**Hand-over after the visit to a humanitarian demining organisation**

They clear farmland and village edges of anti-personnel mines. They want a tracked, armoured, radio-controlled vehicle with a powered tiller, which breaks up the soil and the mines in it before the deminers follow on foot. Their own crews run it. They would take two a year.

Work:
- Till 200 mm deep, at least 1.6 m wide, 800 m² an hour in hard clay. Driving straight, the tracks must run only on tilled ground.
- Strike every mine 80 mm or more across.
- Cut scrub on banks up to 3.5 m high.
- Go on working after an anti-personnel mine explodes under it.
- Operator 300 m away. If the radio link fails, it stops by itself. A dead machine must be towable.
- The tiller comes off in the field without a crane. Other front attachments take its place: up to 1,800 kg, centred up to 0.9 m ahead of where they are picked up.

Travel and transport:
- 5 km/h, 45 % slopes, mean ground pressure up to 70 kPa.
- It travels complete in a 20 ft container: door 2,340 wide by 2,280 high, 5,890 long inside (mm).
- Their low-loader takes 13.5 t.

Site:
- 45 °C, dust and chaff.
- 24 V, like their trucks.
- Daily service and wear parts with hand tools.

Price: donors pay per machine, and they have €550,000 for vehicle and tiller together.

Our side: we are a special-vehicle builder with machining, grinding, plate and tube work, welding, painting, hydraulics and electrical assembly. Nearby firms cast, forge, harden, cut gears, mould plastics and rubber, print parts and make circuit boards. Engines, track parts and hydraulics come from the trade.

# The design

## What the container door leaves for the tiller

The tracks must stay inside the tilled lane, and the tiller must pass a 2,340 door. So everything beside the rotor has to be thin.

| Choice | Option that loses | Option taken |
|---|---|---|
| Rotor drive | A 260 long motor outside each end wall: 2 × (970 + 260) = 2,460 wide, too wide for the door | Motors between the walls, above and behind the rotor, with a toothed belt in a slim case at each end: 2,180 over the cases |
| Lifting | Arms hinged at the nose, at deck height 1,200: the rotor is 1,956 away, so its axis tops out at 3.16 m | Arms hinged 1,450 behind the front datum, 1,570 high: 3,368 to the rotor |
| Track frames | Fixed to the hull: on rough ground it stands on opposite corners | Frames that swing on a cross shaft, balanced by a beam: about 2.6° each way, 90 mm at the idlers |
| Shoes | 300 wide: 117 kN / 1.39 m² = 84 kPa | 400 wide: 117 kN / 1.86 m² = 63 kPa |

Shoes of 500, as far from the hull, would bring the tracks to 1,890, wider than the cut. With 400 they measure 1,690.

## A rotor that leaves no mine between its picks

Twelve stars stand 158 apart, each with four picks that lean 22° left and right in turn. The picks cut lines 79 apart, and the outermost lines are 1,817 apart. The tips are 16 wide, so the widest gap is 63 and an 80 mm mine is struck.

For hard clay I allow 2.5 MJ/m³. 800 m²/h at 200 deep is 0.044 m³/s, so 111 kW. One 125 cc motor gives half of the rotor's 126 kW, so there are two. A 130 cc pump at 2,200 rpm feeds them, and belts of 28 to 56 teeth give about 545 rpm.

Each belt pulls about 11 kN (696 Nm / 62 mm) plus pretension. An adaptor rated at 20 kN carries this, and the motor gives torque only.

Skids outside the cases set the depth from +50 to −250 in steps of 50. In work the lift floats, and a reducing valve carries most of the tool's weight.

## Force at each axis

| Axis | Needed | Available |
|---|---|---|
| Each track | 13.5 t turning on a 45 % slope: (33 to climb and roll + 43 to turn) kN × 0.288 m = 22 kNm, only while it turns | 21 kNm continuous, 24.5 peak; reducer 30 |
| Lift, at the top | Tiller tilted level, 20.8 kN × (1.40 + 1.01) m, arms and coupler about 8 kNm: 58 kNm | Two 100 bores at 210 bar: 330 kN × 0.266 m = 88 kNm |
| Tilt | Attachment: 17.7 kN × 1.15 m = 20.3 kNm; tiller: 20.8 kN × about 1.01 m = 21 kNm | Two 90/40 cylinders: 214 kN × 0.105 m = 22.5 kNm |
| Rotor | 111 kW at 57 rad/s = 1.95 kNm | 2.2 kNm continuous, 2.5 peak |

Tilt cylinders of 80/40 would give 16.6 kNm and fail.

At relief pressure each lift cylinder pushes 165 kN. In the arm's two bronze bushes that is 165 kN / (2 × 70 × 60) = 20 MPa. At the cylinder's eye the arm bends with 28 kN × 1.79 m = 50 kNm. Its two 10 mm sides, 393 deep, take this at about 100 MPa, against a yield near 1,100; the fatigue of the welds at the eye has yet to be reckoned.

## Armour from flat plate

The tub is 10 mm wear plate with a shallow V keel and a second floor above all but its tail. The hoods are 8 mm and their covers 4. The tiller's main shield is 20 mm. Ahead of it, perforated 4 mm panels let blast through and are cheap to replace.

At two machines a year, patterns and dies don't pay. Even the rotor's stars are cut from plate, as halves laid on the drum from the side, so that the raw tube's scatter does no harm.

| Pieces | Material | Process, and what it asks |
|---|---|---|
| Hull, hoods, arms, track frames, tiller skins | Wear steel 450 HB | Laser cut, folded, welded; inside bend radius mostly three times the thickness |
| Tower cheeks, coupler ribs, leg sides, lugs | S355 | Laser cut; the pin holes of cheeks and ribs reamed |
| Equaliser beam, 50 thick; corner posts, 35 | Wear steel; S355 | Plasma cut; the beam then bored |
| Pivot pins, rotor journals | 42CrMo4 | Turned; pins hardened and ground, journals ground on the welded rotor |
| Pivot bushes | Phosphor bronze | Turned; pressed into bosses bored in line after welding |
| Rotor drum; stars | S355 tube; wear steel | Sawn; laser cut; welded, then balanced |
| Aerial dome | PA12 | Sintered; lets the signal through |
| Curtain, seals | Rubber, foam, felt | Laser cut |

Bought: 186 kW diesel, pumps, motors, cylinders, track chains, rollers, idlers, travel drives, coolers, bearings, belts, picks, radio receiver, slope sensor.

## Changing the tiller in a field

Two pairs of hooks hang on a 50 bar, and two spring bolts lock them. Flared guides catch the bar from 50 aside. Parking legs and the lowered skids stand the loose tiller upright with its picks 50 off the ground. Two screw top links brace it in work; they are unpinned before it tilts.

## Hoses, wires and stopping

The tiller's hoses leave the hull through slots into the arm towers, run inside the arms, and go down under a bolted cover to one multi-coupler on the tiller. Bows in the towers and cross-member are to take up the motion. The model has the openings and couplings, but not yet the hoses, the wires or the stop circuit.

The receiver's stop channels and the controller must each be able to cut the supply to all valve coils. The pumps then go to neutral and the spring brakes close.

## Assembly and field service

1. Weld the hull, arms, frames and tiller; bore the pivot bosses in line.
2. Fit the equaliser and track frames; close the chains.
3. Lower in the tanks, the engine with its pumps, and the coolers; then the hoods.
4. Pin on the arms, cylinders and coupler.
5. Build the tiller, couple it and fit the hose cover.

With the front grille and the hatch in the duct behind it off, the return filter's element is drawn out through the grille's mouth, and the air cleaner's cartridges leave by the right louvred door. A hatch in each track frame reaches the tensioner. Circlips hold the picks. The travel drives' screws are reached from inside and under the hull.

## Check against the brief

| Target | Verdict |
|---|---|
| 200 mm deep | Met: 250 |
| 1.6 m lane, tracks on tilled ground | Met driving straight: 1,817 cut, 63 a side beyond the tracks |
| 800 m²/h | To be tested |
| 80 mm mines | Met by geometry: widest gap 63 |
| 3.5 m banks | Met: rotor axis reaches 4.3 m |
| Works on after a mine | To be tested |
| 300 m range, stop on lost link | To be tested |
| Towable | Met by dragging with the tiller raised: one lug takes 82 kN at 46 MPa shear, of about 200 at yield. Not shown with the tiller in the soil: the lift needs a hand pump of its own. Rolling to be tested: a hand pump lifts the brakes, and bypass screws on the travel pumps let the oil of their closed circuits round; whether a spanner reaches them through the side hatches is to be tested too |
| Tiller off without a crane | Met: it stands on legs and skids, and the coupler's bar sinks 50 to leave the hooks |
| 1,800 kg attachments | Lift met. Tilt not shown: it has up to 10 % in hand, less if the load hangs low, and the coupler's weight and the cylinders' friction come off that. Cylinders of 100/40 would give 29 kNm |
| 5 km/h | Met: 6 |
| 45 % slope | Pull met; safe travel missed until the tipping limits are worked out; grip and engine oil supply to be tested |
| 70 kPa mean | Met: 63 |
| Container | Met: 2,320 wide, 2,139 high, 5,730 long |
| 13.5 t | Met: 11.9 t |
| 45 °C, dust | To be tested; two separate coolers with reversible fans |
| 24 V | Met: starter, valve coils and pump controls are 24 V |
| Hand tools | Met for filters, track tension and picks; not shown for belts, sprockets and chains: a trial must settle what lifting gear they ask |
| €550,000 | Not costed, and to be priced before we offer; plate work without patterns and trade track and hydraulic units serve it |

Weak spots:
- The skids run on untilled ground and may set off a mine. They are bolted on for replacement. If the buyer refuses this, the lift's stroke sensors must hold the depth instead.
- Mines under about 60 mm can lie between two cutting lines.
- At 250 deep the belt cases clear the soil by little more than 10.
- The door leaves 10 a side. With the skids off it is 40.
- The machine is nose-heavy. I estimate its centre of mass 440 ahead of the middle of the track contact, so the front presses about twice the mean. Nose down on a 45 % slope it tips once that centre is (1,160 − 440) / 0.45 = 1,600 high, and a raised tiller brings it nearer. So a slope sensor sits on the deck, behind the left door. By it and the lift's stroke the controller must stop the lift and the tracks well short of that, for side slopes too, but leave both free to go back. The model doesn't have the limits for this: they are still to be worked out from the centre of mass at each height of the lift, and I release the machine for work only with them.
- Full rotor power with both fans at full speed asks about 188 kW of a 186 kW engine, so the tracks must slow; the controller needs a program for it.
- A tiller packed with 300 kg of soil exceeds the arms' rated 2,120 kg. It must be cleaned before it is tilted: otherwise it can ask 24 kNm of the tilt's 22.5, which then stalls on its load-holding valves. Before release the arms must be reckoned for 2,420 kg and the tilt given the larger cylinders.
- The rotor has no brake and runs down after a stop. With the pump in neutral its motors slow it against their relief valves: with an inertia of about 41 kg m², reckoned from the rotor's parts, 41 × 57 rad/s / 2,500 Nm = 0.9 s. After a burst hose it turns on for longer, so nobody may go near until it stands still. The motors' speed pickups must signal that to the operator; how is undecided.

design.py (build123d, millimetres) builds the pieces and their assembly, and ends with product, the parts list, where each made piece names the folder of its shop programs. Part 1 of 7:

FILE: design.py
"""DIGGER D-250: a radio-controlled, armoured, tracked demining carrier with its tiller.

It drives toward -y; its left side is +x. The plates of a weldment are drawn about the vehicle's datum (on the ground, in the middle, under the idlers);
turned, bought and repeated pieces about their own axis. A skin plane is the inner face of its plate, which stands outward from it.
The sizes of the arms and of all that they carry hold at their working height, with the rotor in the soil; RAISED then sets the tiller on the floor.
"""

import functools
import itertools
import math

from build123d import *


# ---------------------------------------------------------------- planes, places and features

X, Y, Z = Vector(1, 0, 0), Vector(0, 1, 0), Vector(0, 0, 1)
CUT = Mode.SUBTRACT
PITCH = {3: 0.5, 5: 0.8, 6: 1, 8: 1.25, 10: 1.5, 12: 1.75, 16: 2, 18: 2.5, 20: 2.5, 24: 3}  # ISO 261
BLIND = {6: 16, 10: 22, 12: 28, 16: 36}  # depth of a blind thread
CLEAR = {3: 3.2, 5: 5.5, 6: 6.6, 8: 9, 10: 11, 12: 13.5, 16: 17.5, 18: 19, 20: 22}  # ISO 273
SINK = {10: 22.5, 12: 27}  # for the heads of ISO 10642


def square(way, at):
    """The plane square to an axis at that coordinate, facing that way."""
    return Plane(Vector(*map(abs, way)) * at, z_dir=way)


def ramp(p, q):
    """The plane along x through two points (y, z) of the side view, taken clockwise round the body."""
    return Plane((0, *p), x_dir=X, z_dir=(0, p[1] - q[1], q[0] - p[0]))


def through(a, b, c, out):
    normal = (Vector(b) - Vector(a)).cross(Vector(c) - Vector(a))
    return Plane(a, z_dir=normal if normal.dot(out) > 0 else -normal)


def across(p):
    """The same point, direction or plane on the other side of the vehicle."""
    if isinstance(p, Plane):
        return Plane(across(p.origin), x_dir=-across(p.x_dir), z_dir=across(p.z_dir))
    p = Vector(p)
    return Vector(-p.X, p.Y, p.Z)


def beyond(plane):
    return Plane(plane.origin, z_dir=-plane.z_dir)


def height(plane, p):
    return (Vector(p) - plane.origin).dot(plane.z_dir)


def meet(*planes):
    """The corner in which three planes meet."""
    a, b, c = (p.z_dir for p in planes)
    u, v, w = (p.origin.dot(p.z_dir) for p in planes)
    return (b.cross(c) * u + c.cross(a) * v + a.cross(b) * w) / a.dot(b.cross(c))


def spot(plane, **given):
    """The point of a plane that has two given coordinates."""
    return meet(plane, *(square({"x": X, "y": Y, "z": Z}[k], v) for k, v in given.items()))


def spots(plane, axes, points):
    return [spot(plane, **dict(zip(axes, p))) for p in points]


def opening(plane, axes, us, vs, margin=0):
    return spots(plane, axes, rectangle((us[0] + margin, us[1] - margin), (vs[0] + margin, vs[1] - margin)))


def on(plane, p):
    """A point's (u, v) in a plane."""
    return tuple(plane.to_local_coords(Vector(p)))[:2]


def mirrored(points):
    """Points of the left half, followed by those of the right half in reverse: together, one outline."""
    return [*points, *(across(p) if isinstance(p, Vector) else (-p[0], *p[1:]) for p in points[::-1] if abs(tuple(p)[0]) > 1e-6)]


def rectangle(us, vs, r=0):
    return [(us[0], vs[0], r), (us[1], vs[0], r), (us[1], vs[1], r), (us[0], vs[1], r)]


def shift(at, points):
    return [(at[0] + x, at[1] + y) for x, y in points]


def polar(r, degrees, about=(0, 0)):
    return about[0] + r * math.cos(math.radians(degrees)), about[1] + r * math.sin(math.radians(degrees))


def ring(pcd, count, start=0, about=(0, 0)):
    return [polar(pcd / 2, start + 360 * k / count, about) for k in range(count)]


def turned_about(points, degrees, at):
    return [(*tuple((Location((*at, 0), degrees) * Pos(*p[:2])).position)[:2], *p[2:]) for p in points]


def clip(corners, bound):
    kept = []
    for p, q in zip(corners, corners[1:] + corners[:1]):
        a, b = height(bound, p), height(bound, q)
        if a < 1e-6:
            kept.append(p)
        if min(a, b) < -1e-6 and max(a, b) > 1e-6:
            kept.append(p + (q - p) * (a / (a - b)))
    return kept


def facet(face, *bounds):
    """The part of a plane that lies behind all its bounds: (plane, corners)."""
    return face, functools.reduce(clip, bounds, [face.from_local_coords(p) for p in ring(30000, 4)])


def twin(half):
    return across(half[0]), [across(p) for p in half[1]]


def seat(at, way, x=None):
    return Plane(at, x_dir=x, z_dir=way)


def seats(plane, points, lift):
    """Places that stand on a plane, lift above it, with their z along its normal."""
    return [seat(Vector(p) + plane.z_dir * (lift - height(plane, p)), plane.z_dir, plane.x_dir) for p in points]


def both(places):
    return [*places, *map(across, places)]


def outward(x, points, way=1, up=Z):
    """Places on both sides at (x, y, z), with their z pointing away from the middle and their x along up."""
    return [seat((side * x, *p), X * side * way, up) for side in (1, -1) for p in points]


def within(places, points, z, way=1):
    """Places at points (u, v) and height z in each of the given ones."""
    return [seat(p.from_local_coords((*uv, z)), p.z_dir * way, p.x_dir) for p in places for uv in points]


def sides(t, *xs):
    """Where plates of the side view lie that begin at these x on the left."""
    return [Pos(x, 0, 0) for x in xs] + [Pos(-x - t, 0, 0) for x in xs]


def mates(plane, t):
    """A flat plate as it is drawn on a plane, and turned over onto the other side of the vehicle."""
    middle = plane.offset(t / 2)
    over = Plane(across(middle.origin), x_dir=across(middle.x_dir), z_dir=-across(middle.z_dir))
    return [Location(), over.location * middle.location.inverse()]


def profile(points):
    """A sketch through corners (u, v), or (u, v, r) where they are rounded."""
    points = [tuple(p) for p in points]
    if sum(p[0] * q[1] - q[0] * p[1] for p, q in zip(points, points[1:] + points[:1])) < 0:
        points.reverse()
    with BuildSketch() as sketch:
        Polygon(*[p[:2] for p in points], align=None)
        for u, v, r in (p for p in points if len(p) > 2 and p[2]):
            fillet(sketch.vertices().sort_by_distance((u, v, 0))[0], r)
    return sketch.sketch


def blank(outline, holes=(), windows=(), lobes=()):
    """The sketch of a plate: its outline, round lobes and holes as (diameter, centres), and windows."""
    with BuildSketch() as sketch:
        if outline:
            add(profile(outline))
        for mode, circles in ((Mode.ADD, lobes), (CUT, holes)):
            for d, centres in circles:
                if centres:
                    with Locations(*centres):
                        Circle(d / 2, mode=mode)
        if windows:
            add([profile(w) for w in windows], mode=CUT)
    return sketch.sketch


SIDE_VIEW, FRONT_VIEW, TOP_VIEW = (Plane.YZ, X), (Plane.XZ, Y), (Plane.XY, Z)


def prism(view, sketch, span, mode=Mode.ADD):
    extrude(Pos(view[1] * span[0]) * (view[0] * sketch), span[1] - span[0], dir=view[1], mode=mode)


def lathe(points, axis=Plane.XY, mode=Mode.ADD):
    """Revolves a section of (radius, z) about the z of a plane."""
    revolve(axis * (Plane.XZ * profile(points)), Axis(axis.origin, axis.z_dir), mode=mode)


def block(xs, ys, zs, mode=Mode.ADD):
    with Locations((min(xs), min(ys), min(zs))):
        Box(*(abs(b - a) for a, b in (xs, ys, zs)), align=Align.MIN, mode=mode)


def barrel(d, a, b, mode=Mode.ADD):
    with Locations(seat(a, Vector(b) - Vector(a))):
        Cylinder(d / 2, (Vector(b) - Vector(a)).length, align=(Align.CENTER, Align.CENTER, Align.MIN), mode=mode)


def bores(d, places, depth):
    """Holes that go down from each place."""
    with Locations(*places):
        Cylinder(d / 2, depth, align=(Align.CENTER, Align.CENTER, Align.MAX), mode=CUT)


def threads(d, places, depth, male=False, pitch=None):
    return [{"male": male, "d": d, "pitch": pitch or PITCH[d], "from": list(p.origin), "to": list(p.origin - p.z_dir * depth)} for p in places]


def flat(points, z, way=1):
    return within([Plane.XY], points, z, way)


def plate(view, outline, t, holes=(), windows=(), lobes=()):
    """A flat plate in one of the three views, from 0 to t."""
    with BuildPart() as part:
        prism(view, blank(outline, holes, windows, lobes), (0, t))
    return part.part


def turned(points, holes=()):
    """A round piece about z, with holes as (diameter, places, depth)."""
    with BuildPart() as part:
        lathe(points)
        for hole in holes:
            bores(*hole)
    return part.part


def bar(section, half):
    with BuildPart() as part:
        prism(SIDE_VIEW, section, (-half, half))
    return part.part


def box_section(w, h, wall):
    return blank(
        rectangle((-w / 2, w / 2), (-h / 2, h / 2), 2 * wall),
        windows=[rectangle((wall - w / 2, w / 2 - wall), (wall - h / 2, h / 2 - wall), wall)],
    )


def tube_section(d, wall):
    return blank(None, [(d - 2 * wall, [(0, 0)])], lobes=[(d, [(0, 0)])])


def sleeve(bore, d, length, edge=1):
    """The section of a tube from z = 0, with broken edges."""
    a, b = bore / 2, d / 2
    return [(a + edge, 0), (b - edge, 0), (b, edge), (b, length - edge), (b - edge, length), (a + edge, length), (a, length - edge), (a, edge)]


def sheet(facets, t, holes=(), windows=(), against=(), corner=0, radius=None):
    """A plate that stands outward on its facets and is folded where two share an edge.

    Holes (diameter, points) and windows (corners) go into the nearest facet. The plate butts against the planes in against."""
    radius = radius or 3 * t
    faces, outlines, folds = [f[0] for f in facets], [list(f[1]) for f in facets], []
    for (i, (a, ps)), (j, (b, qs)) in itertools.combinations(enumerate(facets), 2):
        shared = [p for p in ps if any((p - q).length < 0.01 for q in qs)]
        if len(shared) == 2:
            along = a.z_dir.cross(b.z_dir).normalized()
            angle = a.z_dir.get_angle(b.z_dir)
            convex = min(height(a, q) for q in qs) < -0.01
            back = (radius if convex else radius + t) * math.tan(math.radians(angle / 2))
            ways = along.cross(a.z_dir) * (1 if convex else -1), b.z_dir.cross(along) * (1 if convex else -1)
            ends = [Plane(shared[0] - way * back, z_dir=way) for way in ways]
            outlines[i], outlines[j] = clip(outlines[i], ends[0]), clip(outlines[j], ends[1])
            folds.append((i, j, ends, along, angle, -radius if convex else radius + t))
    for stop in against:
        outlines = [clip(corners, stop.offset(-max(0, t * face.z_dir.dot(stop.z_dir)))) for face, corners in zip(faces, outlines)]

    def nearest(p):
        return min(facets, key=lambda f: (round(abs(height(f[0], p))), min((q - Vector(p)).length for q in f[1])))[0]

    with BuildPart() as part:
        for face, corners in zip(faces, outlines):
            own_holes = [(d, [on(face, p) for p in points if nearest(p) is face]) for d, points in holes]
            own_windows = [[(*on(face, p), min(t, (w[1] - w[2]).length / 3)) for p in w] for w in windows if nearest(w[0]) is face]
            extrude(face * blank([(*on(face, p), corner) for p in corners], own_holes, own_windows), t, dir=face.z_dir)
        for i, j, ends, along, angle, centre in folds:
            spans = [sorted((p - end.origin).dot(along) for p in outlines[k] if abs(height(end, p)) < 1e-4) for k, end in zip((i, j), ends)]
            p, q = (ends[0].origin + along * s for s in (max(s[0] for s in spans), min(s[-1] for s in spans)))
            up = faces[i].z_dir
            revolve(Face(Wire.make_polygon([p, q, q + up * t, p + up * t])), Axis(p + up * centre, along), angle)
    return part.part


def folded(points, span, t, view=SIDE_VIEW, **features):
    """A plate folded along a line of the side or front view, taken clockwise, and as wide as span."""
    corner = lambda p, s: view[0].from_local_coords(p) + view[1] * s
    facets = []
    for p, q in zip(points, points[1:]):
        normal = view[0].from_local_coords((p[1] - q[1], q[0] - p[0]))
        facets.append(
            (Plane(corner(p, 0), x_dir=view[1], z_dir=normal), [corner(p, span[0]), corner(p, span[1]), corner(q, span[1]), corner(q, span[0])])
        )
    return sheet(facets, t, **features)


def panel(plane, corners, t, **features):
    return sheet([(plane, corners)], t, **features)


# ---------------------------------------------------------------- the bill of pieces

ARMOUR, S355, SHAFT, BRONZE = "wear steel 450 HB", "structural steel S355", "alloy steel 42CrMo4", "phosphor bronze"
WHITE, GREY, RED, YELLOW = "#eef0f2 paint", "#59606b paint", "#c8281a paint", "#b9782a paint"
BLUE, BLACK, GREEN, ZINC = "#27357f paint", "#222326 paint", "#2f6b34 paint", "zinc steel"
PIECES, LINK = {}, {}


def piece(link, **entry):
    """Enters a piece in the bill under the name of its function, with the link that carries it."""

    def enter(make):
        folder = make.__name__.removeprefix("make_")
        name = folder.replace("_", " ").capitalize()
        PIECES[name], LINK[name] = entry if "bought" in entry else {"folder": folder, **entry}, link

        @functools.cache
        def labelled():
            part = make()
            part.label = name
            return part

        return labelled

    return enter


def made(link, material, finish, **more):
    return piece(link, material=material, finish=finish, **more)


def bought(link, what, kg, finish, material="steel", **more):
    return piece(link, bought=what, grams=round(kg * 1000), finish=finish, material=material, **more)


# ---------------------------------------------------------------- sizes

ARMOUR_T, HOOD_T, COVER_T, LUG_T, THICK_T = 10, 8, 4, 20, 15
FIT_UP = 0.3  # play of a boss or tube in the hole that it is welded into
LINE_STOCK = 2  # a side, in a boss that is bored in line with its mate after welding
PIVOT_D, LIFT_PIN_D, FOOT_PIN_D, TILT_PIN_D, EQUALISER_PIN_D = 70, 50, 50, 40, 60  # the bores for the pins
PIN_HEAD, PIN_FLANGE = 8, 28  # a pin's two keeper screws stand so much further apart than its diameter
MIDDLE = square(-X, 0)

# Hull: a V-bottomed tub with a deck that overhangs the tracks. Its underside and inside
TUB_X, KEEL_Z, CHINE_Z, DECK_Z = 410, 310, 390, 1200
NOSE_Y, WAIST_Y, TAIL_Y = 30, 1720, 3390
DECK_TOP, TUB_OUT = DECK_Z + ARMOUR_T, TUB_X + ARMOUR_T
FRONT_DECK_X, REAR_DECK_X, SPONSON_Y, SPONSON_Z = 575, 755, 130, 1055
FRONT_BAND_Z, REAR_BAND_Z, TRANSOM_Z = 1060, 1130, 800
FLANK, LID = square(X, TUB_X), square(Z, DECK_Z)
BILGE = through((0, 0, KEEL_Z), (TUB_X, 0, CHINE_Z), (0, 1, KEEL_Z), -Z)
NOSE, GLACIS = square(-Y, NOSE_Y), ramp((170, KEEL_Z), (NOSE_Y, 520))
TAIL, TUCK = square(Y, TAIL_Y), ramp((TAIL_Y, TRANSOM_Z), (3020, KEEL_Z))
FRAME_YS, DRAIN = (1900, 2543), square(-Z, KEEL_Z + 3)
HOSE_SLOT, HOSE_SLOT_R = ((1380, 1640), (1115, 1180)), 30  # from the tub into each tower
TOW_RING, CORNER_POST_T, TOWER_WEB_Y, WEB_SNIPE = (3335, 1160), 35, 1335, 25
WEB_WAY, WEB_WAY_Z, WEB_WAY_R = (100, 70), 1140, 30  # through each tower's web, for the lift cylinder's hoses
SPONSON_WEB_YS, THROAT_R = (1330, 1660), 250  # a web at each end of the hose slot, and the radius in the inner cheek's front edge
HITCH_XS, TOP_HITCH_X, HITCH_Y, HITCH_Z, HITCH_MAST, HITCH_BEAM = (385, 465), 27, 3545, 865, 610, (120, 300)  # ISO 730 category 2
TOW_LUG, TOW_LUG_X, TOW_LUG_T = (3475, 1000), 240, 25
CLEAN_OUT, CLEAN_OUT_BOLTS = ((-290, 290), (440, 700)), spots(TUCK, "xz", [(x, z) for x in (-315, -105, 105, 315) for z in (416, 724)])
LASHING_SLOT = (-50, 50), (1172, 1190)
DRAIN_D, DRAIN_X, PLUG_D, PLUG_PITCH = 30, 70, 20, 1.5  # an open drain, its distance from the keel's bend, and the thread of a plugged one
KEEL_DRAINS = spots(BILGE, "xy", [(DRAIN_X, y) for y in (1100, 2950)])  # one for the tanks' bay, one for the engine's

# Undercarriage
TRACK_X, SHOE_W, CHAIN_PITCH, CHAIN_LINKS = 645, 400, 155.6, 46  # fully taken up, the chain still clears the lowered arms; the number of links
PIN_Z, RAIL, SHOE_BACK, SHOE_T, LINK_X, CHAIN_BUSH = 78, 37, 46, 10, (36, 66), 44
SPROCKET, SPROCKET_TEETH, SPROCKET_T = (2800, 480), 23, 40
SPROCKET_R = CHAIN_PITCH / 2 / math.sin(2 * math.pi / SPROCKET_TEETH)
IDLER_R = 270
IDLER_Z = PIN_Z + math.hypot(IDLER_R + RAIL, CHAIN_PITCH / 2)
ROLLER_R, TOP_ROLLER_R = 85, 55
ROLLERS = [(700 + 330 * k, PIN_Z + RAIL + ROLLER_R) for k in range(6)]
TOP_ROLLERS = [(740, 770), (2200, 770)]
FRAME_X, FRAME_Z, FRAME_END, FRAME_FLOOR = 122, (270, 610), 2470, 300
FRAME_IN, FRAME_OUT = TRACK_X - FRAME_X - THICK_T, TRACK_X + FRAME_X + THICK_T
ROLLER_BOLTS = [(x, y) for x in (-101, 101) for y in (-58, 58)]
ABUTMENT_Y = 945  # the web that takes the recoil spring's thrust
TENSIONER_BOLTS = [(ABUTMENT_Y - dy, IDLER_Z + dz) for dy in (25, 105) for dz in (-24, 24)]
RECOIL, YOKE_PLAY, GUIDE_GAP = 60, (3, 1.5), 90  # the yoke's travel, and its play to each wall and each guide
IDLER_GUIDE_WS, IDLER_GUIDE_YS = (34, 45), (10, 330, 400, ABUTMENT_Y - 15)  # narrow beside the idler's hub, wide behind it
FRAME_HATCH = (1220, 445)
FRAME_HATCH_BOLTS = shift(FRAME_HATCH, [(y, z) for y in (-62, 62) for z in (-62, 62)])
LEDGE_Z, LEDGE_W = 255, 38
FRAME_WEB_YS, IDLER_RIB_YS, IDLER_RIB_Z, NOSE_GUSSET_YS = (ABUTMENT_Y, 1120, 1520, 1850), (70, 210, 350, 490), 365, (286, 450)
# The frames swing on a cross shaft and bear on the ends of an equaliser beam, which also holds them sideways
SWING, SWING_D, EQUALISER, EQUALISER_T, EQUALISER_SWING, EQUALISER_NOSE = (2230, 470), 110, (1220, 540), 50, 5, 42
SWING_BUSH_D, SWING_TUBE_D, SWING_BOSS_D = 122, 148, 138
GREASE_POINT = (1420, 730)  # in each side of the hull, for the equaliser's pin
SADDLE_X = TRACK_X - FRAME_X
EQUALISER_EDGE, EQUALISER_BORE = ((100, 72), (470, 34)), 70
THRUST_D, THRUST_L, THRUST_PLAY = 40, 140, (2.5, 1)  # the pin in each end of the beam; its play to the stirrups and to the frame, of which the swing takes 1.9
THRUST_X, STIRRUP_YS, STIRRUP_W = FRAME_IN - THRUST_PLAY[1] - THRUST_D / 2, (EQUALISER[0] - 44 - LUG_T, EQUALISER[0] + 44), 26
TUNNEL_Z, TUNNEL_DRAIN = 700, spot(BILGE, x=DRAIN_X, y=EQUALISER[0])  # the equaliser lies in a closed tunnel across the tub
# Final drive: spigots 240 and 280, 20 x M18 on 285, 20 x M16 on 305, faces 82 apart
DRIVE_X, DRIVE_STEP, DRIVE_RATIO, DRIVE_SPIGOT = SADDLE_X + LUG_T, 82, 90.4, 240
DRIVE_BOLTS, SPROCKET_BOLTS, TRAVEL_MOTOR_BOLTS = ring(285, 20), ring(305, 20, 9), ring(190, 2, 90)
# Each travel motor reaches into the tub through a guard that swings with it. Its screws and the drive's are reached from the tub and from under it
MOTOR_WAY, MOTOR_WAY_RS, FELT_W, FELT_T, SHIELD_GAP = ((-165, 165), (-70, 190)), (25, 130), 18, 10, 9
MOTOR_GUARD_D, MOTOR_GUARD_WALL, MOTOR_GUARD_X = 368, 20, TUB_OUT + SHIELD_GAP + ARMOUR_T
SHIELD_HALF, SHIELD_SPLIT, SHIELD_TOP = 192, -38, 240  # from the sprocket's axis
MOTOR_GUARD_BOLTS = [polar((MOTOR_GUARD_D - MOTOR_GUARD_WALL) / 2, 180 + a) for a in (-48, -16, 16, 48)]  # all below the hull's chine

# Hoods
HOOD_X, ROOF_Z, REAR_HOOD_X, REAR_ROOF_Z, SILL_Z = 562, 2033, 703, 1892, 1290
BROW_EDGE = (556, 1836)
FACE, BROW, ROOF = ramp((208, DECK_TOP), BROW_EDGE), ramp(BROW_EDGE, (1092, ROOF_Z)), square(Z, ROOF_Z)
NAPE, HOOD_SIDE, HOOD_FOOT = ramp((1430, ROOF_Z), (WAIST_Y, REAR_ROOF_Z)), square(X, HOOD_X), square(-Z, DECK_TOP)
SHOULDER = through((HOOD_X, 0, 1620), (HOOD_X, 1, 1620), (494, 0, ROOF_Z), X)
HOOD_CORNER = through(spot(FACE, x=480, z=DECK_TOP), (508, *BROW_EDGE), (HOOD_X, 460, 1470), X)
SILL, REAR_ROOF, REAR_FRONT = square(X, REAR_HOOD_X), square(Z, REAR_ROOF_Z), square(-Y, WAIST_Y + ARMOUR_T)
LEAN = through((REAR_HOOD_X, 0, SILL_Z), (REAR_HOOD_X, 1, SILL_Z), (600, 0, REAR_ROOF_Z), X)
REAR_BACK = ramp((3300, REAR_ROOF_Z), (TAIL_Y, DECK_TOP))
COAMING_Z = DECK_TOP + 25
FRONT_COAMING_BOLTS, REAR_COAMING_BOLTS = [(y, COAMING_Z) for y in (460, 740, 1020)], [(y, COAMING_Z) for y in (1850, 2320, 2790, 3260)]
HOOD_PLAY, HOOD_HOLE, HOOD_BUSH_L, HOOD_WASHER_T = 4, 24, 16, 4  # each hood goes on with 4 a side to its coamings, and 3.5 each way round its screws
GRILLE_X, GRILLE_W, GRILLE_H, SLAT_PITCH, SLAT_W, SLAT_TILT, COMB_T = -100, 596, 486, 27, 36, 38, 5
GRILLE = seat(spot(FACE, x=GRILLE_X, z=1572), FACE.z_dir, X)
GRILLE_BOLTS = [(u, v) for u in (-325, 0, 325) for v in (-268, 0, 268) if u or v]
SLAT_VS = [SLAT_PITCH * (k - 8) for k in range(17)]
BROW_BOLTS = spots(BROW, "xz", [(x, 1986) for x in (-373, -125, 125, 373)])
SIDE_HATCH = (760, 1160), (1690, 1930)
SIDE_HATCH_BOLTS = spots(SHOULDER, "yz", [(y, z) for y in (780, 1140) for z in (1710, 1910)])
AIR_WINDOW = (1325, 1515), (1708, 1872)  # in each shoulder; the air cleaner lies on their axis, and its lid is reached through the right one
AIR_COVER, AIR_COVER_BOLTS = ((1285, 1555), (1694, 1882)), spots(SHOULDER, "yz", [(y, z) for y in (1303, 1537) for z in (1725, 1860)])
DOOR = (1790, 2930), (1320, 1850)
DOOR_BOLTS = spots(LEAN, "yz", [(y, z) for y in (1810, 2360, 2910) for z in (1338, 1832)])
RADIATOR_HATCH = (3000, 3200), (1320, 1700)
RADIATOR_HATCH_BOLTS = spots(LEAN, "yz", [(y, z) for y in (3018, 3152) for z in (1338, 1682)])
LOUVRE_PITCH, LOUVRE_H = 29, 11
STOP_BUTTON, LASHING_RING = spot(LEAN, y=3110, z=1750), spot(LEAN, y=3240, z=1850)
DOME, MAST, AERIAL_BOLTS, ROOF_TOP = (0, 1250), (215, 1250), ring(96, 2, 45), ROOF_Z + HOOD_T
DOME_D, DOME_H, DOME_BULGE, DOME_FOOT, DOME_BOLTS = 108, 84, 150, 8, [(x, y) for x in (-23, 23) for y in (-30, 30)]
DOME_BASE, DOME_BASE_T, DOME_WASHER_T = ((-125, 60), (-62, 62)), 8, 1.6
SKIRT_R, SKIRT_APEX, SKIRT_H, SPIKE_D, SPIKE_H = 126, 54, 40, 44, 98  # the skirt's corners, the height that its facets aim at, and its own
ROOF_LUG_Y, HOOD_LUG, HOOD_GRIP = 2750, (552, 1300, 1917), spot(FACE, x=478, z=1645)
EXHAUST, TAIL_PIPE_D, TAIL_PIPE_Z, EXHAUST_PLAY = (300, 2600), 100, REAR_ROOF_Z + HOOD_T, 28  # the pipe sways 12 on the engine's mounts

# Arms and cross-member
PIVOT, LIFT_BASE, LIFT_EYE, LIFT_RANGE = (1450, 1570), (1200, 1110), (230, 1430), (-4, 82)  # the range from the working height
RAISE = 6.7
RAISED = Pos(0, *PIVOT) * Rot(-RAISE, 0, 0) * Pos(0, *PIVOT).inverse()
CARRIED = "arm", "tilt barrel", "tilt rod", "coupler", "lock bolt", "tool", "tool rotor", "rotor", "strut", "hitch pin", "linch pin"  # the links that rise with them
ARM_IN, ARM_OUT, BELLY_Z, SHELF_Z, BREAST_Y = 610, 790, 1490, 1456, -120
ARM_X, CHEEK_XS = (ARM_IN + ARM_OUT) / 2, (FRONT_DECK_X, 810)
PIVOT_FLANGE, PIVOT_SHIM_T = (104, 4.75), 5  # each arm has 5.25 a face in its tower, which picked shims fill to 0.25
KNUCKLE, APEX, ARM_END, CROOK = (-182, 1602), (112, 1732), (1500, 1672), (55, 1318)
ARM_TAIL = [ARM_END, (1560, 1620), (1560, 1520), (1510, 1470), (1400, 1470), (1370, BELLY_Z), (440, BELLY_Z), (300, 1352), (170, CROOK[1]), CROOK]
SLOPE, KNEE, UNDER = ramp((-488, 1220), KNUCKLE), ramp(KNUCKLE, APEX), ramp(CROOK, (-300, 888))
OUTSIDE, INSIDE, BREAST = square(X, ARM_OUT), square(-X, ARM_IN), square(Y, BREAST_Y)
CHEEK = through(spot(SLOPE, x=ARM_OUT, z=1460), (ARM_OUT, *CROOK), spot(SLOPE, x=712, z=1220), X)
FRONT = through((0, -533, 0), (712, -488, 0), (0, -533, 1), -Y)
CHIN = through(spot(FRONT, x=0, z=985), spot(FRONT, x=675, z=1022), (660, -300, 888), -Z)
NOTCH, KNUCKLE_IN = spot(SLOPE, x=454, z=SHELF_Z + ARMOUR_T), Vector(552, *KNUCKLE)
GUSSET = through(NOTCH, KNUCKLE_IN, (ARM_IN, BREAST_Y, NOTCH.Z), -X)
HATCH_BOLTS = spots(SLOPE, "xz", [(0, 1210), (450, 1266), (465, 1424), (0, 1426), (-465, 1424), (-450, 1266)])
HATCH_HANDLES = spots(SLOPE, "xz", mirrored([(300, 1350)]))
KNEE_BOLTS = spots(SLOPE, "xz", [(691, 1578), (562, 1502), (746, 1468)])
CHEEK_BOLTS = spots(CHEEK, "yz", [(-215, 1365), (-405, 1200), (-290, 1045), (-88, 1285)])
PIVOT_COVER_X, PIVOT_COVER_BOLTS, PIVOT_POSTS = 841, [(440, 1660), (450, 1530)], [(1080, 1640), (1080, 1530)]
CAMERA_X, CAMERA_HOOD, CAMERA_WS = 718, [(-172, 1617), (-172, 1666), (8, 1697)], (60, 45)  # half its width at the foot and at the top
CAMERA_FACE, CAMERA_TOP = ramp(*CAMERA_HOOD[:2]), ramp(*CAMERA_HOOD[1:])
CAMERA_BOLTS, FLAP_BOLTS = spots(CAMERA_FACE, "xz", mirrored([(37, 1648)])), spots(CAMERA_TOP, "xy", [(x, y) for x in (-26, 26) for y in (-145, -75)])
LEG_XS, LEG_TOP, FOOT_R, LEG_RIB = (455, 549), 1147, 68, ((486, 518), (520, 1005))
STRUT_TOP, SPARE_FORK = spot(FRONT, x=618, z=1099), spot(CHIN, x=622, z=962)
FORK_GAP, FORK_T, FORK_H = 48, 12, 70
HITCH_PIN_D, BALL_D, BALL_W, BALL_BORE = 19, 38, 44, 19.3  # ISO 730 category 1
# Cover over the tool's hoses
SNOUT_X, SNOUT_TOP_X, FLANGE_T = 180, 118, 5
SNOUT_TOP, SNOUT_NOSE = ramp((-925, 742), (-548, 1122)), ramp((-985, 665), (-925, 742))
SNOUT_EDGE = through(spot(SNOUT_TOP, x=SNOUT_TOP_X, z=0), spot(SNOUT_TOP, x=SNOUT_TOP_X, z=1), spot(SNOUT_TOP.offset(-55), x=SNOUT_X, z=0), X)
SNOUT_HEM, SNOUT_LIP = ramp((-420, 915), (-860, 700)), ramp((-860, 700), (-985, 665))
SNOUT_BOLT, EAR_BOLT = spot(FRONT, x=160, z=1112), spot(CHIN, x=216, z=945)
SNOUT_HANDLE = spot(SNOUT_TOP, x=0, z=910)
SNOUT_PORT = spots(FRONT, "xz", rectangle((48, 130), (1010, 1085)))

# Coupler and tilt linkage
# The coupler curls a bucket by 25, and keeps it level and then dumps it at full height. The tiller's top links pin the tilt; they and the snout come off with it
FOOT, TILT_BASE, TILT_RANGE, TILT_X, TILT_NOTCH = (-460, 420), (-180, 1150), (-25, 95), 390, 63
TILT_EYE = polar(215, 117, FOOT)
RIB_XS, OUTER_RIB_X, HOOK_PLAY = (330, 430), 554, 6
COUPLER_BAR, COUPLER_BAR_D, COUPLER_BEAM, LOCK = (-685, 652), 50, (-560, 300), (-670, 305)
LOCK_BOLTS, LOCK_STROKE = ring(90, 2), 102
TOOL_SWING, UNHOOK = 28.2, 50  # unlocked, the tool swings away from the coupler on its hooks; lifted by UNHOOK, they clear the bar
GUIDE_PLAY, GUIDE_CATCH, GUIDE_YS, GUIDE_Z, GUIDE_H = 1.5, 50, (-600, -510), 575, 190  # the tool's guides centre the bar before a rib meets a hook

# Tool
ROTOR, ROTOR_R, TOOL_X, HOUSING_X, WING_X = (-1560, 60), 420, 955, 1082, 1017
WALL_X = TOOL_X + THICK_T
CASE_FLANGE_T, CASE_SEAT, CASE_GASKET_T, CASE_GAP = 6, 10, 6, 4  # the posts stop each belt cover when its foam is squeezed by a third
RIM_X = HOUSING_X - CASE_GAP - CASE_FLANGE_T
EAVE, RIDGE, BOX_Y, BOX_Z = (-1030, 546), (-618, 738), -760, 210
TOOL_ROOF, SHIELD_KNEE, TOOL_RIB_XS = ramp(EAVE, RIDGE), (-985, 230), (TILT_X, 500)
UPPER_RIM = [(-1806, 112), (-1690, 202), (-1416, 326), (-1050, 488), EAVE]
LOWER_RIM = [RIDGE, (-540, 245), (-1064, 8), (-1480, -88), (-1748, -80)]  # the picks reach 264 below the belt cases
SIDE_CREST, NOSE_SEAM_Y = [(-1800, 245, 90), (-1655, 340, 150)], -1730
TOOL_NOSE = ramp(LOWER_RIM[-1], UPPER_RIM[0])
COVER_POSTS = [(-665, 660), (-590, 290), (-800, 170), (-970, 88), (-1130, 30), (-1400, -40), (-1530, 240), (-1200, 388), (-1060, 450)]
PAD_POSTS = [(-1660, 182), (-1672, -52)]  # behind the skid's pad
VISOR = [(-1800, 518), (-1630, 642), (-1400, 688), (-1030, 558)]
VISOR_FRONT, VISOR_RIB_XS = ramp(*VISOR[:2]), (338, 775)
NOSE_RIDGE_X, NOSE_RIDGE_T, LIFTING_EYE, FRONT_EYE_Y, FINGER_XS, FINGER_Y = 1005, 25, (1052, -745), -1470, (295, 550), -650
VISOR_TOP, CASE_TOP = ramp(*VISOR[1:3]), ramp(*UPPER_RIM[1:3])
STRIP_BOLTS = spots(VISOR_TOP, "xy", [(985, y) for y in (-1585, -1515, -1445)])
ROOF_BOLTS = mirrored(spots(TOOL_ROOF, "xy", [(793, -692), (930, -896)]))
STRUT_FOOT = spot(TOOL_ROOF, x=702, y=-821)
SKID_Y, SKID_W, SKID_T, SKID_L, SKID_PITCH, SKID_BOLT_Z, SKID_CLAMP_T = -1650, 80, 25, 490, 50, 0, 12
SKID_X, SKID_DEPTH, SKID_DEPTHS = HOUSING_X + HOOD_T, 100, range(-50, 251, SKID_PITCH)  # the depth as set, and all that can be set
SKID_BOLTS = [(SKID_Y, SKID_BOLT_Z + SKID_PITCH * k) for k in range(2)]
SKID_GUIDE_W, SKID_PLAY, PAD_Z, PAD_T = 30, 0.5, (-85, 215), 20
LEG_Y, LEG_W, LEG_Z, LEG_DROP, LEG_BOLT_ZS = -685, 70, (-25, 685), 375, (215, 285)  # parking legs
HAND_HOLES = mirrored([(720, 362), (155, 520)])  # in the tool's back, at the motors' ports and the tees
HAND_HOLE, HAND_HOLE_BOLTS = (200, 180), [(x, z) for x in (-125, 125) for z in (-70, 70)]
CURTAIN_T, CURTAIN_Z, CURTAIN_BOLTS = 12, (-250, 252), [(x, 228) for x in (-880, -660, -220, 220, 660, 880)]
# Rotor: a tube within a tube, twelve stars of four horns, a pick on the tip of each horn. Its inside
DRUM_D, DRUM_WALL, DRUM_X, CORE_D, CORE_WALL, CORE_X = 324, 25, 912, 168, 20, 812
CUTTER_X, HUB_D, JOURNAL_D = DRUM_X + LUG_T + ARMOUR_T, 230, 100
PICK_ARM_COUNT, PICK_ARM_T, PICK_ARM_PITCH, PICK_ARM_TURN, HORN_TURN, HORN_PITCH = 12, 20, 158, 75, -10, 90
PICK_ANGLE, PICK_SPLAY, PICK_REACH, HOLDER_D, HOLDER_L = 50, 22, 70, 60, 70  # splayed left and right in turn, the picks cut lines 79 apart
POCKET, POCKET_L, POCKET_TURN = (100, 60, 8), 90, 28  # width, height and wall
BEARING_X, BEARING_W, PULLEY_X, JOURNAL_END = 906, 44, 1001, 1066  # spherical roller bearing 85 x 150 x 44
FLOAT = 4  # each way, of the right bearing in its housing; on the left, two rings fill it. The pulley has 7 to the cover and 9 to the cap
LABYRINTH, LABYRINTH_GAP = ((180, 890), (156, 876)), 1  # the two steps of a housing's nose: diameter, and x of the end
HOUSING_BOLTS, SLOT_W = ring(220, 6, 30), 86
# Each wire knife stands outside its disc's teeth, so that float, growth and wobble along the axis leave the gap as it is
CUTTER_R, KNIFE_GAP, KNIFE_T, KNIFE_BACK, KNIFE_WS = 236, 0.8, 25, 290, (110, 72)  # its width at the edges and at the back
KNIFE_BOLTS, KNIFE_HOLE, GRINDING = [(266, -20), (266, 20)], 17, 0.4  # the holes in the tool's side let it be set to a feeler gauge
# Belt drive, Poly Chain 14M-2100-68 on 28 and 56 teeth
BELT_PITCH, BELT_W, BELT_SPAN, BELT_SLOPE, MOTOR_TEETH, ROTOR_TEETH = 14, 68, 753.4, 24.5, 28, 56
MOTOR = polar(BELT_SPAN, BELT_SLOPE, ROTOR)
MOTOR_SPIGOT, MOTOR_BOLTS = 160, ring(200, 4, 45)  # ISO 3019-2
ADAPTOR_L, ADAPTOR_END, MOTOR_L = 100, 1070, 260  # an adaptor with bearings of its own carries the pulley, and the motor gives torque only
MOTOR_X = WALL_X - ADAPTOR_L
MOTOR_END, MOTOR_PORT_X = MOTOR_X + 78, MOTOR_X - MOTOR_L
MOTOR_PLATE_BOLTS = shift(MOTOR, [(-95, 118), (95, 118), (95, -118), (-20, -118)])  # all clear of the belt
VENT, VENT_SIZE, VENT_WALL = polar(450, BELT_SLOPE, ROTOR), (250, 100), 5
MANIFOLD = seat(spot(TOOL_ROOF, x=0, y=-812) + TOOL_ROOF.z_dir * ARMOUR_T, TOOL_ROOF.z_dir, X)
MANIFOLD_BOLTS = [(x, y) for x in (-140, 140) for y in (-35, 35)]

# Machinery under the hoods
CRANK_Z, ENGINE_Y, MOUNT_Z, MOUNT_H = 1070, 1620, 815, 60
MOUNTS = [(x, y) for x in (350, -350) for y in (1820, 2480)]
TAIL_MOUNT, BEARER_W = (250, 705), 90  # two more mounts carry the far end of the pumps
TANK_X, TANK_T, TANK_LID_T, RAIL_HALF = 356, 4, 5, 20
OIL_TANK, FUEL_TANK = ((90, 456), (450, 1064)), ((474, 1160), (425, 917))  # 160 and 240 litres: (y, z) inside
PUMP_LENGTHS, PUMP_BOLTS, PUMP_HOLE = (300, 250, 250), ring(228.6, 4, 45), 20.6  # SAE J744 D pad: spigot 152.4, four M20
COOLER, RADIATOR, FAN_D = (GRILLE_X, 910, 1580), (0, 3170, 1540), 560
FAN_BOLTS = ring(FAN_D + 46, 4, 45)
INTAKE_D, CHARGE_D, COOLANT_D = 100, 76, 60  # the engine's hoses: DN90, DN65 and DN50
STUB_X, STUB_Y = 530, RADIATOR[1] - 180  # the mouths of the stubs on the radiator's tanks
COOLANT_STUBS, CHARGE_STUBS = ([(STUB_X, STUB_Y, left), (-STUB_X, STUB_Y, right)] for left, right in ((1330, 1770), (1470, 1560)))
COOLER_BOLTS, RADIATOR_BOLTS = [(x, COOLER[1] + dy) for x in (-490, 490) for dy in (25, 85)], [
    (x, RADIATOR[1] - dy)
    for x in (-580, 580)
    for dy in (30, 110)
]
AIR_Y, AIR_Z = (sum(span) / 2 for span in AIR_WINDOW)
AIR_X, AIR_D, AIR_L, AIR_FOOT_T = 220, 280, 500, 10  # it lies to the left, so that its cartridges can be drawn to the right
AERIAL_LEAD_Z = AIR_Z + AIR_D / 2 + 25  # the aerials' leads pass over the cleaner
AIR_FEET = [(x, y) for x in (-130, 130) for y in (-90, 90)]
BRIDGE_Y, BRIDGE_Z, BRIDGE_T = (AIR_Y - 110, AIR_Y + 110), AIR_Z - 190, 8
BRIDGE_BOLTS, AIR_BOLTS = [(x, AIR_Y + y) for x in (-515, 515) for y in (-70, 70)], shift((AIR_X, AIR_Y), AIR_FEET)
VALVES, VALVE_BOLTS = (-480, 620), [(x, y) for x in (-35, 35) for y in (-190, 190)]
BRAKE_PUMP, BRAKE_PUMP_BOLTS = (635, 2700), [(0, -68), (0, 68)]
SWIVEL, SWIVEL_BOLTS = (745, 1490), [(-88, 0), (88, 0)]  # on the floor of each tower, for the tool's main hose
BATTERIES, BATTERY = [(-548, 2040), (-548, 2640)], (189, 513, 195)
ISOLATOR, RECEIVER, BOX, SLOPE_SENSOR = (-540, 2965), (550, 2400), (550, 2000), (600, 2880)
BOX_SIZE, BOX_H, BOX_WALL, BOX_BASE, LID_T = (200, 300), 70, 5, 6, 2
GASKET_T, GASKET_GAP = 3, 2  # the posts stop the lid when the foam is squeezed by a third
BOX_POSTS, BOX_BOLTS = [(x, y) for x in (-70, 70) for y in (-161, 161)], [(x, y) for x in (-70, 70) for y in (-188, 188)]
BOARD, BOARD_T, BOARD_LIFT = (140, 220), 1.6, 10
BOARD_HOLES = [(x, y) for x in (-64, 64) for y in (-104, 0, 104)]
SOCKET_YS, SOCKET_Z, SOCKET_D, PLUG_X = (-90, -30, 30, 90), 45, 25, -56


def raised(p):
    """Where a point of the arms, or of what they carry, comes to lie."""
    return (RAISED * Pos(p)).position


# ---------------------------------------------------------------- hull


@made("hull", ARMOUR, WHITE)
def make_keel():
    half = facet(BILGE, MIDDLE, FLANK, GLACIS, TUCK)
    return sheet([half, twin(half)], ARMOUR_T, [(DRAIN_D, mirrored([TUNNEL_DRAIN])), (PLUG_D, KEEL_DRAINS)])


PLUG, PLUG_L = f"DIN 908 screw plug M{PLUG_D} x {PLUG_PITCH}", 12
PLUG_THREAD = threads(PLUG_D, [Plane.XY], PLUG_L, male=True, pitch=PLUG_PITCH)


def plug():
    with BuildPart() as part:
        lathe([(0, -PLUG_L), (PLUG_D / 2, -PLUG_L), (PLUG_D / 2, 0), (12.5, 0), (12.5, 4), (0, 4)])
        prism(TOP_VIEW, profile(ring(11.5, 6)), (-3, 4), CUT)
    return part.part


@bought("hull", PLUG, 0.04, ZINC, threads=PLUG_THREAD)
def make_keel_plug():
    return plug()


def equaliser_slot():
    """Half the height of the slot in the hull's side: its edges stop the beam."""
    (x0, z0), (x1, z1) = (polar(math.hypot(*p), math.degrees(math.atan2(p[1], p[0])) + EQUALISER_SWING) for p in EQUALISER_EDGE)
    return z0 + (z1 - z0) * (TUB_X - x0) / (x1 - x0)


def motor_way(grow=0):
    """The opening in the hull's side, which lays open the drive's screws and passes the motor's flange."""
    corners = rectangle(*((at + a - grow, at + b + grow) for at, (a, b) in zip(SPROCKET, MOTOR_WAY)))
    return [(y, z, MOTOR_WAY_RS[k // 2] + grow) for k, (y, z, _) in enumerate(corners)]


@made("hull", ARMOUR, WHITE)
def make_hull_side():
    outline = [(p.Y, p.Z) for p in facet(FLANK, BILGE, GLACIS, NOSE, LID, TAIL, TUCK)[1]]
    y, z = EQUALISER
    slot = rectangle((y - 36, y + 36), (z - equaliser_slot(), z + equaliser_slot()), 6)
    return plate(
        SIDE_VIEW, outline, ARMOUR_T,
        [(SWING_BOSS_D + FIT_UP, [SWING]), (10, [GREASE_POINT])],
        [slot, motor_way(), rectangle(*HOSE_SLOT, HOSE_SLOT_R)],
    )


@made("hull", "felt", "dark grey felt")
def make_motor_seal():
    """Wipes the motor's shield and the drive's cover, which squeeze it by a tenth"""
    return plate(SIDE_VIEW, motor_way(FELT_W), FELT_T, windows=[motor_way()])


@made("hull", ARMOUR, WHITE)
def make_nose_plate():
    walls = FLANK, across(FLANK), BILGE, across(BILGE), DRAIN, LID
    return sheet([facet(NOSE, GLACIS, *walls), facet(GLACIS, NOSE, *walls)], ARMOUR_T)


@made("hull", ARMOUR, WHITE)
def make_tuck_plate():
    face = facet(TUCK, TAIL, FLANK, across(FLANK), BILGE, across(BILGE), DRAIN)
    return sheet([face], ARMOUR_T, [(12, CLEAN_OUT_BOLTS)], [opening(TUCK, "xz", *CLEAN_OUT)])


@made("hull", ARMOUR, WHITE)
def make_belly_hatch():
    """The travel motors come out through it, the engine bay is washed out and the sump drained"""
    corners = [p + TUCK.z_dir * ARMOUR_T for p in opening(TUCK, "xz", *CLEAN_OUT, -48)]
    return panel(TUCK.offset(ARMOUR_T), corners, ARMOUR_T, holes=[(CLEAR[12], CLEAN_OUT_BOLTS)], corner=15)


@made("hull", ARMOUR, WHITE)
def make_transom():
    outline = mirrored([(TUB_OUT, TRANSOM_Z), (REAR_DECK_X, TRANSOM_Z + 20), (REAR_DECK_X, DECK_Z)])
    return plate(FRONT_VIEW, outline, ARMOUR_T)


@made("hull", S355, WHITE)
def make_corner_post():
    return plate(
        SIDE_VIEW,
        [(3270, 860), (3310, TRANSOM_Z + 20), (TAIL_Y, TRANSOM_Z + 20), (TAIL_Y, DECK_Z), (3270, DECK_Z)],
        CORNER_POST_T, [(24, [TOW_RING])],
    )


@made("hull", ARMOUR, WHITE)
def make_deck():
    rear = TAIL_Y + ARMOUR_T
    outline = mirrored(
        [(TUB_OUT, NOSE_Y - ARMOUR_T), (FRONT_DECK_X, SPONSON_Y - ARMOUR_T), (FRONT_DECK_X, WAIST_Y), (REAR_DECK_X, WAIST_Y), (REAR_DECK_X, rear)]
    )
    m10 = COOLER_BOLTS + RADIATOR_BOLTS + BRIDGE_BOLTS + shift(VALVES, VALVE_BOLTS)
    m8 = shift(BOX, BOX_BOLTS) + shift(RECEIVER, RECEIVER_BOLTS) + shift(ISOLATOR, ISOLATOR_BOLTS) + shift(BRAKE_PUMP, BRAKE_PUMP_BOLTS) + shift(SLOPE_SENSOR, SLOPE_SENSOR_BOLTS) + [FILLER_STAY]
    return plate(TOP_VIEW, outline, ARMOUR_T, [(10, m10), (8, m8)], [rectangle((-TUB_X, TUB_X), (220, 2960), 12)])


@made("hull", ARMOUR, WHITE)
def make_left_sponson():
    x = FRONT_DECK_X - ARMOUR_T
    with BuildPart() as part:
        add(folded([(x, DECK_Z), (x, FRONT_BAND_Z), (TUB_OUT, SPONSON_Z)], (SPONSON_Y, WAIST_Y), ARMOUR_T, FRONT_VIEW))
        prism(SIDE_VIEW, profile(rectangle(*HOSE_SLOT, HOSE_SLOT_R)), (x, FRONT_DECK_X), CUT)
    return part.part


@made("hull", ARMOUR, WHITE)
def make_right_sponson():
    return mirror(make_left_sponson(), Plane.YZ)


REAR_SPONSON = WAIST_Y + ARMOUR_T, 3260


@made("hull", ARMOUR, WHITE)
def make_rear_sponson():
    x, half = REAR_DECK_X - ARMOUR_T, (REAR_SPONSON[1] - REAR_SPONSON[0]) / 2
    slot = opening(square(X, x), "yz", *LASHING_SLOT)
    return folded([(x, DECK_Z), (x, REAR_BAND_Z), (TUB_OUT, SPONSON_Z)], (-half, half), ARMOUR_T, FRONT_VIEW, windows=[slot])


def sponson_end(x, z):
    return plate(FRONT_VIEW, [(TUB_OUT, DECK_Z), (x, DECK_Z), (x, z - 8, 40), (TUB_OUT, SPONSON_Z - ARMOUR_T)], ARMOUR_T)


@made("hull", ARMOUR, WHITE)
def make_sponson_end():
    return sponson_end(FRONT_DECK_X, FRONT_BAND_Z)


@made("hull", ARMOUR, WHITE)
def make_sponson_web():
    """Leads a tower's load across the hollow sponson into the hull's side. Its seam to the deck is welded through the hose slot"""
    x = FRONT_DECK_X - ARMOUR_T
    return plate(FRONT_VIEW, [(TUB_OUT, DECK_Z), (x, DECK_Z), (x, FRONT_BAND_Z, 35), (TUB_OUT, SPONSON_Z)], ARMOUR_T)


@made("hull", ARMOUR, WHITE)
def make_waist_plate():
    return sponson_end(REAR_DECK_X, REAR_BAND_Z)


def floor_frame(top, t, holes, heel):
    """A plate across the tub, with a heel that clears the keel's bend."""
    return plate(FRONT_VIEW, mirrored([*heel, (TUB_X, CHINE_Z), (TUB_X, top)]), t, holes)


@made("hull", ARMOUR, WHITE)
def make_floor_frame():
    """Sniped at the keel, so that it drains."""
    return floor_frame(660, ARMOUR_T, [(120, [(-220, 520), (220, 520)])], [(0, KEEL_Z + 40), (40, spot(BILGE, x=40, y=0).Z)])


EQUALISER_Y, EQUALISER_PLAY = EQUALISER[0] - EQUALISER_T / 2, 2  # a side, between cheeks that stay as welded and painted

EQUALISER_BUSH_L = EQUALISER_T + EQUALISER_PLAY  # the bush has half the beam's play
EQUALISER_CHEEK_YS = EQUALISER_Y - EQUALISER_PLAY - LUG_T, EQUALISER_Y + EQUALISER_T + EQUALISER_PLAY


@made("hull", ARMOUR, WHITE)
def make_front_floor():
    """With the keel it makes a double bottom against a blast. Its hole drains the tanks' bay to the keel."""
    outline = rectangle((-TUB_X, TUB_X), (spot(GLACIS, x=0, z=CHINE_Z).Y, EQUALISER_CHEEK_YS[0]))
    return plate(TOP_VIEW, outline, ARMOUR_T, [(DRAIN_D, [(0, KEEL_DRAINS[0].Y)])])


@made("hull", ARMOUR, WHITE)
def make_rear_floor():
    front = ARMOUR_T + FRAME_YS[0] - FRAME_YS[1]
    return plate(TOP_VIEW, rectangle((-TUB_X, TUB_X), (front, 0)), ARMOUR_T, [(DRAIN_D, [(0, front / 2)])])


@made("hull", S355, WHITE)
def make_hitch_beam():
    return bar(box_section(*HITCH_BEAM, ARMOUR_T), TUB_X)


@made("hull", S355, WHITE)
def make_equaliser_cheek():
    pin = (0, EQUALISER[1])
    return floor_frame(TUNNEL_Z, LUG_T, [(EQUALISER_PIN_D, [pin]), (10, keepers(EQUALISER_PIN_D, pin))], [(7, spot(BILGE, x=7, y=0).Z)])


@made("hull", ARMOUR, WHITE)
def make_tunnel_lid():
    """Keeps what comes in beside the equaliser out of the tub; it falls out through the keel."""
    return plate(TOP_VIEW, rectangle((-TUB_X, TUB_X), (EQUALISER_CHEEK_YS[0] + 8, EQUALISER_CHEEK_YS[1] + LUG_T - 8)), ARMOUR_T)


def tank_bolts(tank):
    return [(x, y) for x in (-388, 388) for y in (tank[0][0] + 170, tank[0][1] - 40)]


BEARER_BOLTS = [(x, TAIL_MOUNT[1] + dy) for x in (-388, 388) for dy in (-22, 22)]


def tank_rail(tank, more=()):
    return plate(
        TOP_VIEW, rectangle((-RAIL_HALF, RAIL_HALF), tank[0]), THICK_T,
        [(10, [(x - TUB_X + RAIL_HALF, y) for x, y in (*tank_bolts(tank), *more) if x > 0])],
    )


@made("hull", S355, WHITE)
def make_oil_tank_rail():
    return tank_rail(OIL_TANK)


@made("hull", S355, WHITE)
def make_fuel_tank_rail():
    return tank_rail(FUEL_TANK, BEARER_BOLTS)


MOUNT_BOLTS = [(0, -55), (0, 55)]


@made("hull", S355, WHITE)
def make_engine_shelf():
    return plate(TOP_VIEW, rectangle((-60, 60), (-85, 85)), THICK_T, [(10, MOUNT_BOLTS)])


@made("hull", S355, WHITE)
def make_shelf_gusset():
    return plate(FRONT_VIEW, [(-55, 0), (60, 0), (60, -130), (45, -130), (-55, -15)], ARMOUR_T)


@made("hull", S355, WHITE)
def make_front_coaming():
    return plate(SIDE_VIEW, rectangle((380, 1080), (DECK_TOP, DECK_TOP + 50)), ARMOUR_T, [(10, FRONT_COAMING_BOLTS)])


@made("hull", S355, WHITE)
def make_rear_coaming():
    return plate(SIDE_VIEW, rectangle((1780, 3330), (DECK_TOP, DECK_TOP + 50)), ARMOUR_T, [(10, REAR_COAMING_BOLTS)])


@bought(
    "hull", f"hollow adjusting screw M{HOOD_HOLE} x 1.5 x {HOOD_BUSH_L}, bore 17, slotted", 0.025, ZINC,
    threads=threads(HOOD_HOLE, flat([(0, 0)], HOOD_BUSH_L), HOOD_BUSH_L, male=True, pitch=1.5),
)
def make_hood_bush():
    """Turned in from outside until it bears on the coaming, whatever the gap from 0 to 8; the screw through it then clamps it there"""
    with BuildPart() as part:
        lathe(sleeve(17, HOOD_HOLE, HOOD_BUSH_L, 0.5))
        block((-HOOD_HOLE, HOOD_HOLE), (-1.5, 1.5), (HOOD_BUSH_L - 2.5, HOOD_BUSH_L), CUT)
    return part.part


@bought("hull", "DIN 6340 hardened washer 10.5 x 28 x 4", 0.016, ZINC)
def make_hood_washer():
    return turned(sleeve(10.5, 28, HOOD_WASHER_T, 0.5))


TRIM_WALL, TRIM_LIP, TRIM_LIP_T = 4, 6, 3


def edge_trim(size, r, t):
    """A strip of U-section, laid round a window of that size and corner radius in a plate from z = 0 to t."""

    def outline(grow):
        w, h = (s / 2 + grow for s in size)
        return blank(None, lobes=[(2 * w, [(0, 0)])]) if 2 * r == size[0] else profile(rectangle((-w, w), (-h, h), r + grow))

    with BuildPart() as part:
        prism(TOP_VIEW, outline(0), (0, t))
        for z in (-TRIM_LIP_T, t):
            prism(TOP_VIEW, outline(TRIM_LIP), (z, z + TRIM_LIP_T))
        prism(TOP_VIEW, outline(-TRIM_WALL), (-TRIM_LIP_T, t + TRIM_LIP_T), CUT)
    return part.part


def trim(link, t, kg):
    return bought(link, f"U-section edge trim for {t} mm plate, cut to length", kg, "black rubber", "rubber NBR")


SLOT_SIZE, SLOT_MIDDLE = [b - a for a, b in HOSE_SLOT], [(a + b) / 2 for a, b in HOSE_SLOT]


@trim("hull", ARMOUR_T, 0.08)
def make_hull_trim():
    return edge_trim(SLOT_SIZE, HOSE_SLOT_R, ARMOUR_T)


@trim("hull", ARMOUR_T + THICK_T, 0.12)
def make_tower_trim():
    return edge_trim(SLOT_SIZE, HOSE_SLOT_R, ARMOUR_T + THICK_T)


@trim("hull", ARMOUR_T, 0.04)
def make_web_trim():
    return edge_trim(WEB_WAY, WEB_WAY_R, ARMOUR_T)


def keepers(d, at):
    return ring(d + PIN_FLANGE, 2, 90, at)


def tower_cheek(holes=(), windows=(), throat=0):
    outline = [
        (1130, 1040, 60), (1300, 1040), (1340, 1080), (WAIST_Y, 1080), (WAIST_Y, 1420),
        (1550, 1660, 70), (1370, 1660, 70), (1300, 1330, throat), (1130, 1200),
    ]
    return plate(SIDE_VIEW, outline, THICK_T, [(PIVOT_D, [PIVOT]), (LIFT_PIN_D, [LIFT_BASE]), *holes], windows)


@made("hull", S355, WHITE)
def make_inner_tower_cheek():
    return tower_cheek(windows=[rectangle(*HOSE_SLOT, HOSE_SLOT_R)], throat=THROAT_R)


@made("hull", S355, WHITE)
def make_outer_tower_cheek():
    return tower_cheek([(10, keepers(PIVOT_D, PIVOT) + keepers(LIFT_PIN_D, LIFT_BASE))])


TOWER_HALF, TOWER_FLOOR = (CHEEK_XS[1] - CHEEK_XS[0] - THICK_T) / 2, 1095


@made("hull", ARMOUR, WHITE)
def make_tower_back():
    y = WAIST_Y - ARMOUR_T
    taps = [(x, SWIVEL[1], TOWER_FLOOR) for x, _ in SWIVEL_BOLTS]
    return folded([(1630, 1510), (y, 1400), (y, TOWER_FLOOR), (1345, TOWER_FLOOR)], (-TOWER_HALF, TOWER_HALF), ARMOUR_T, holes=[(8, taps)])
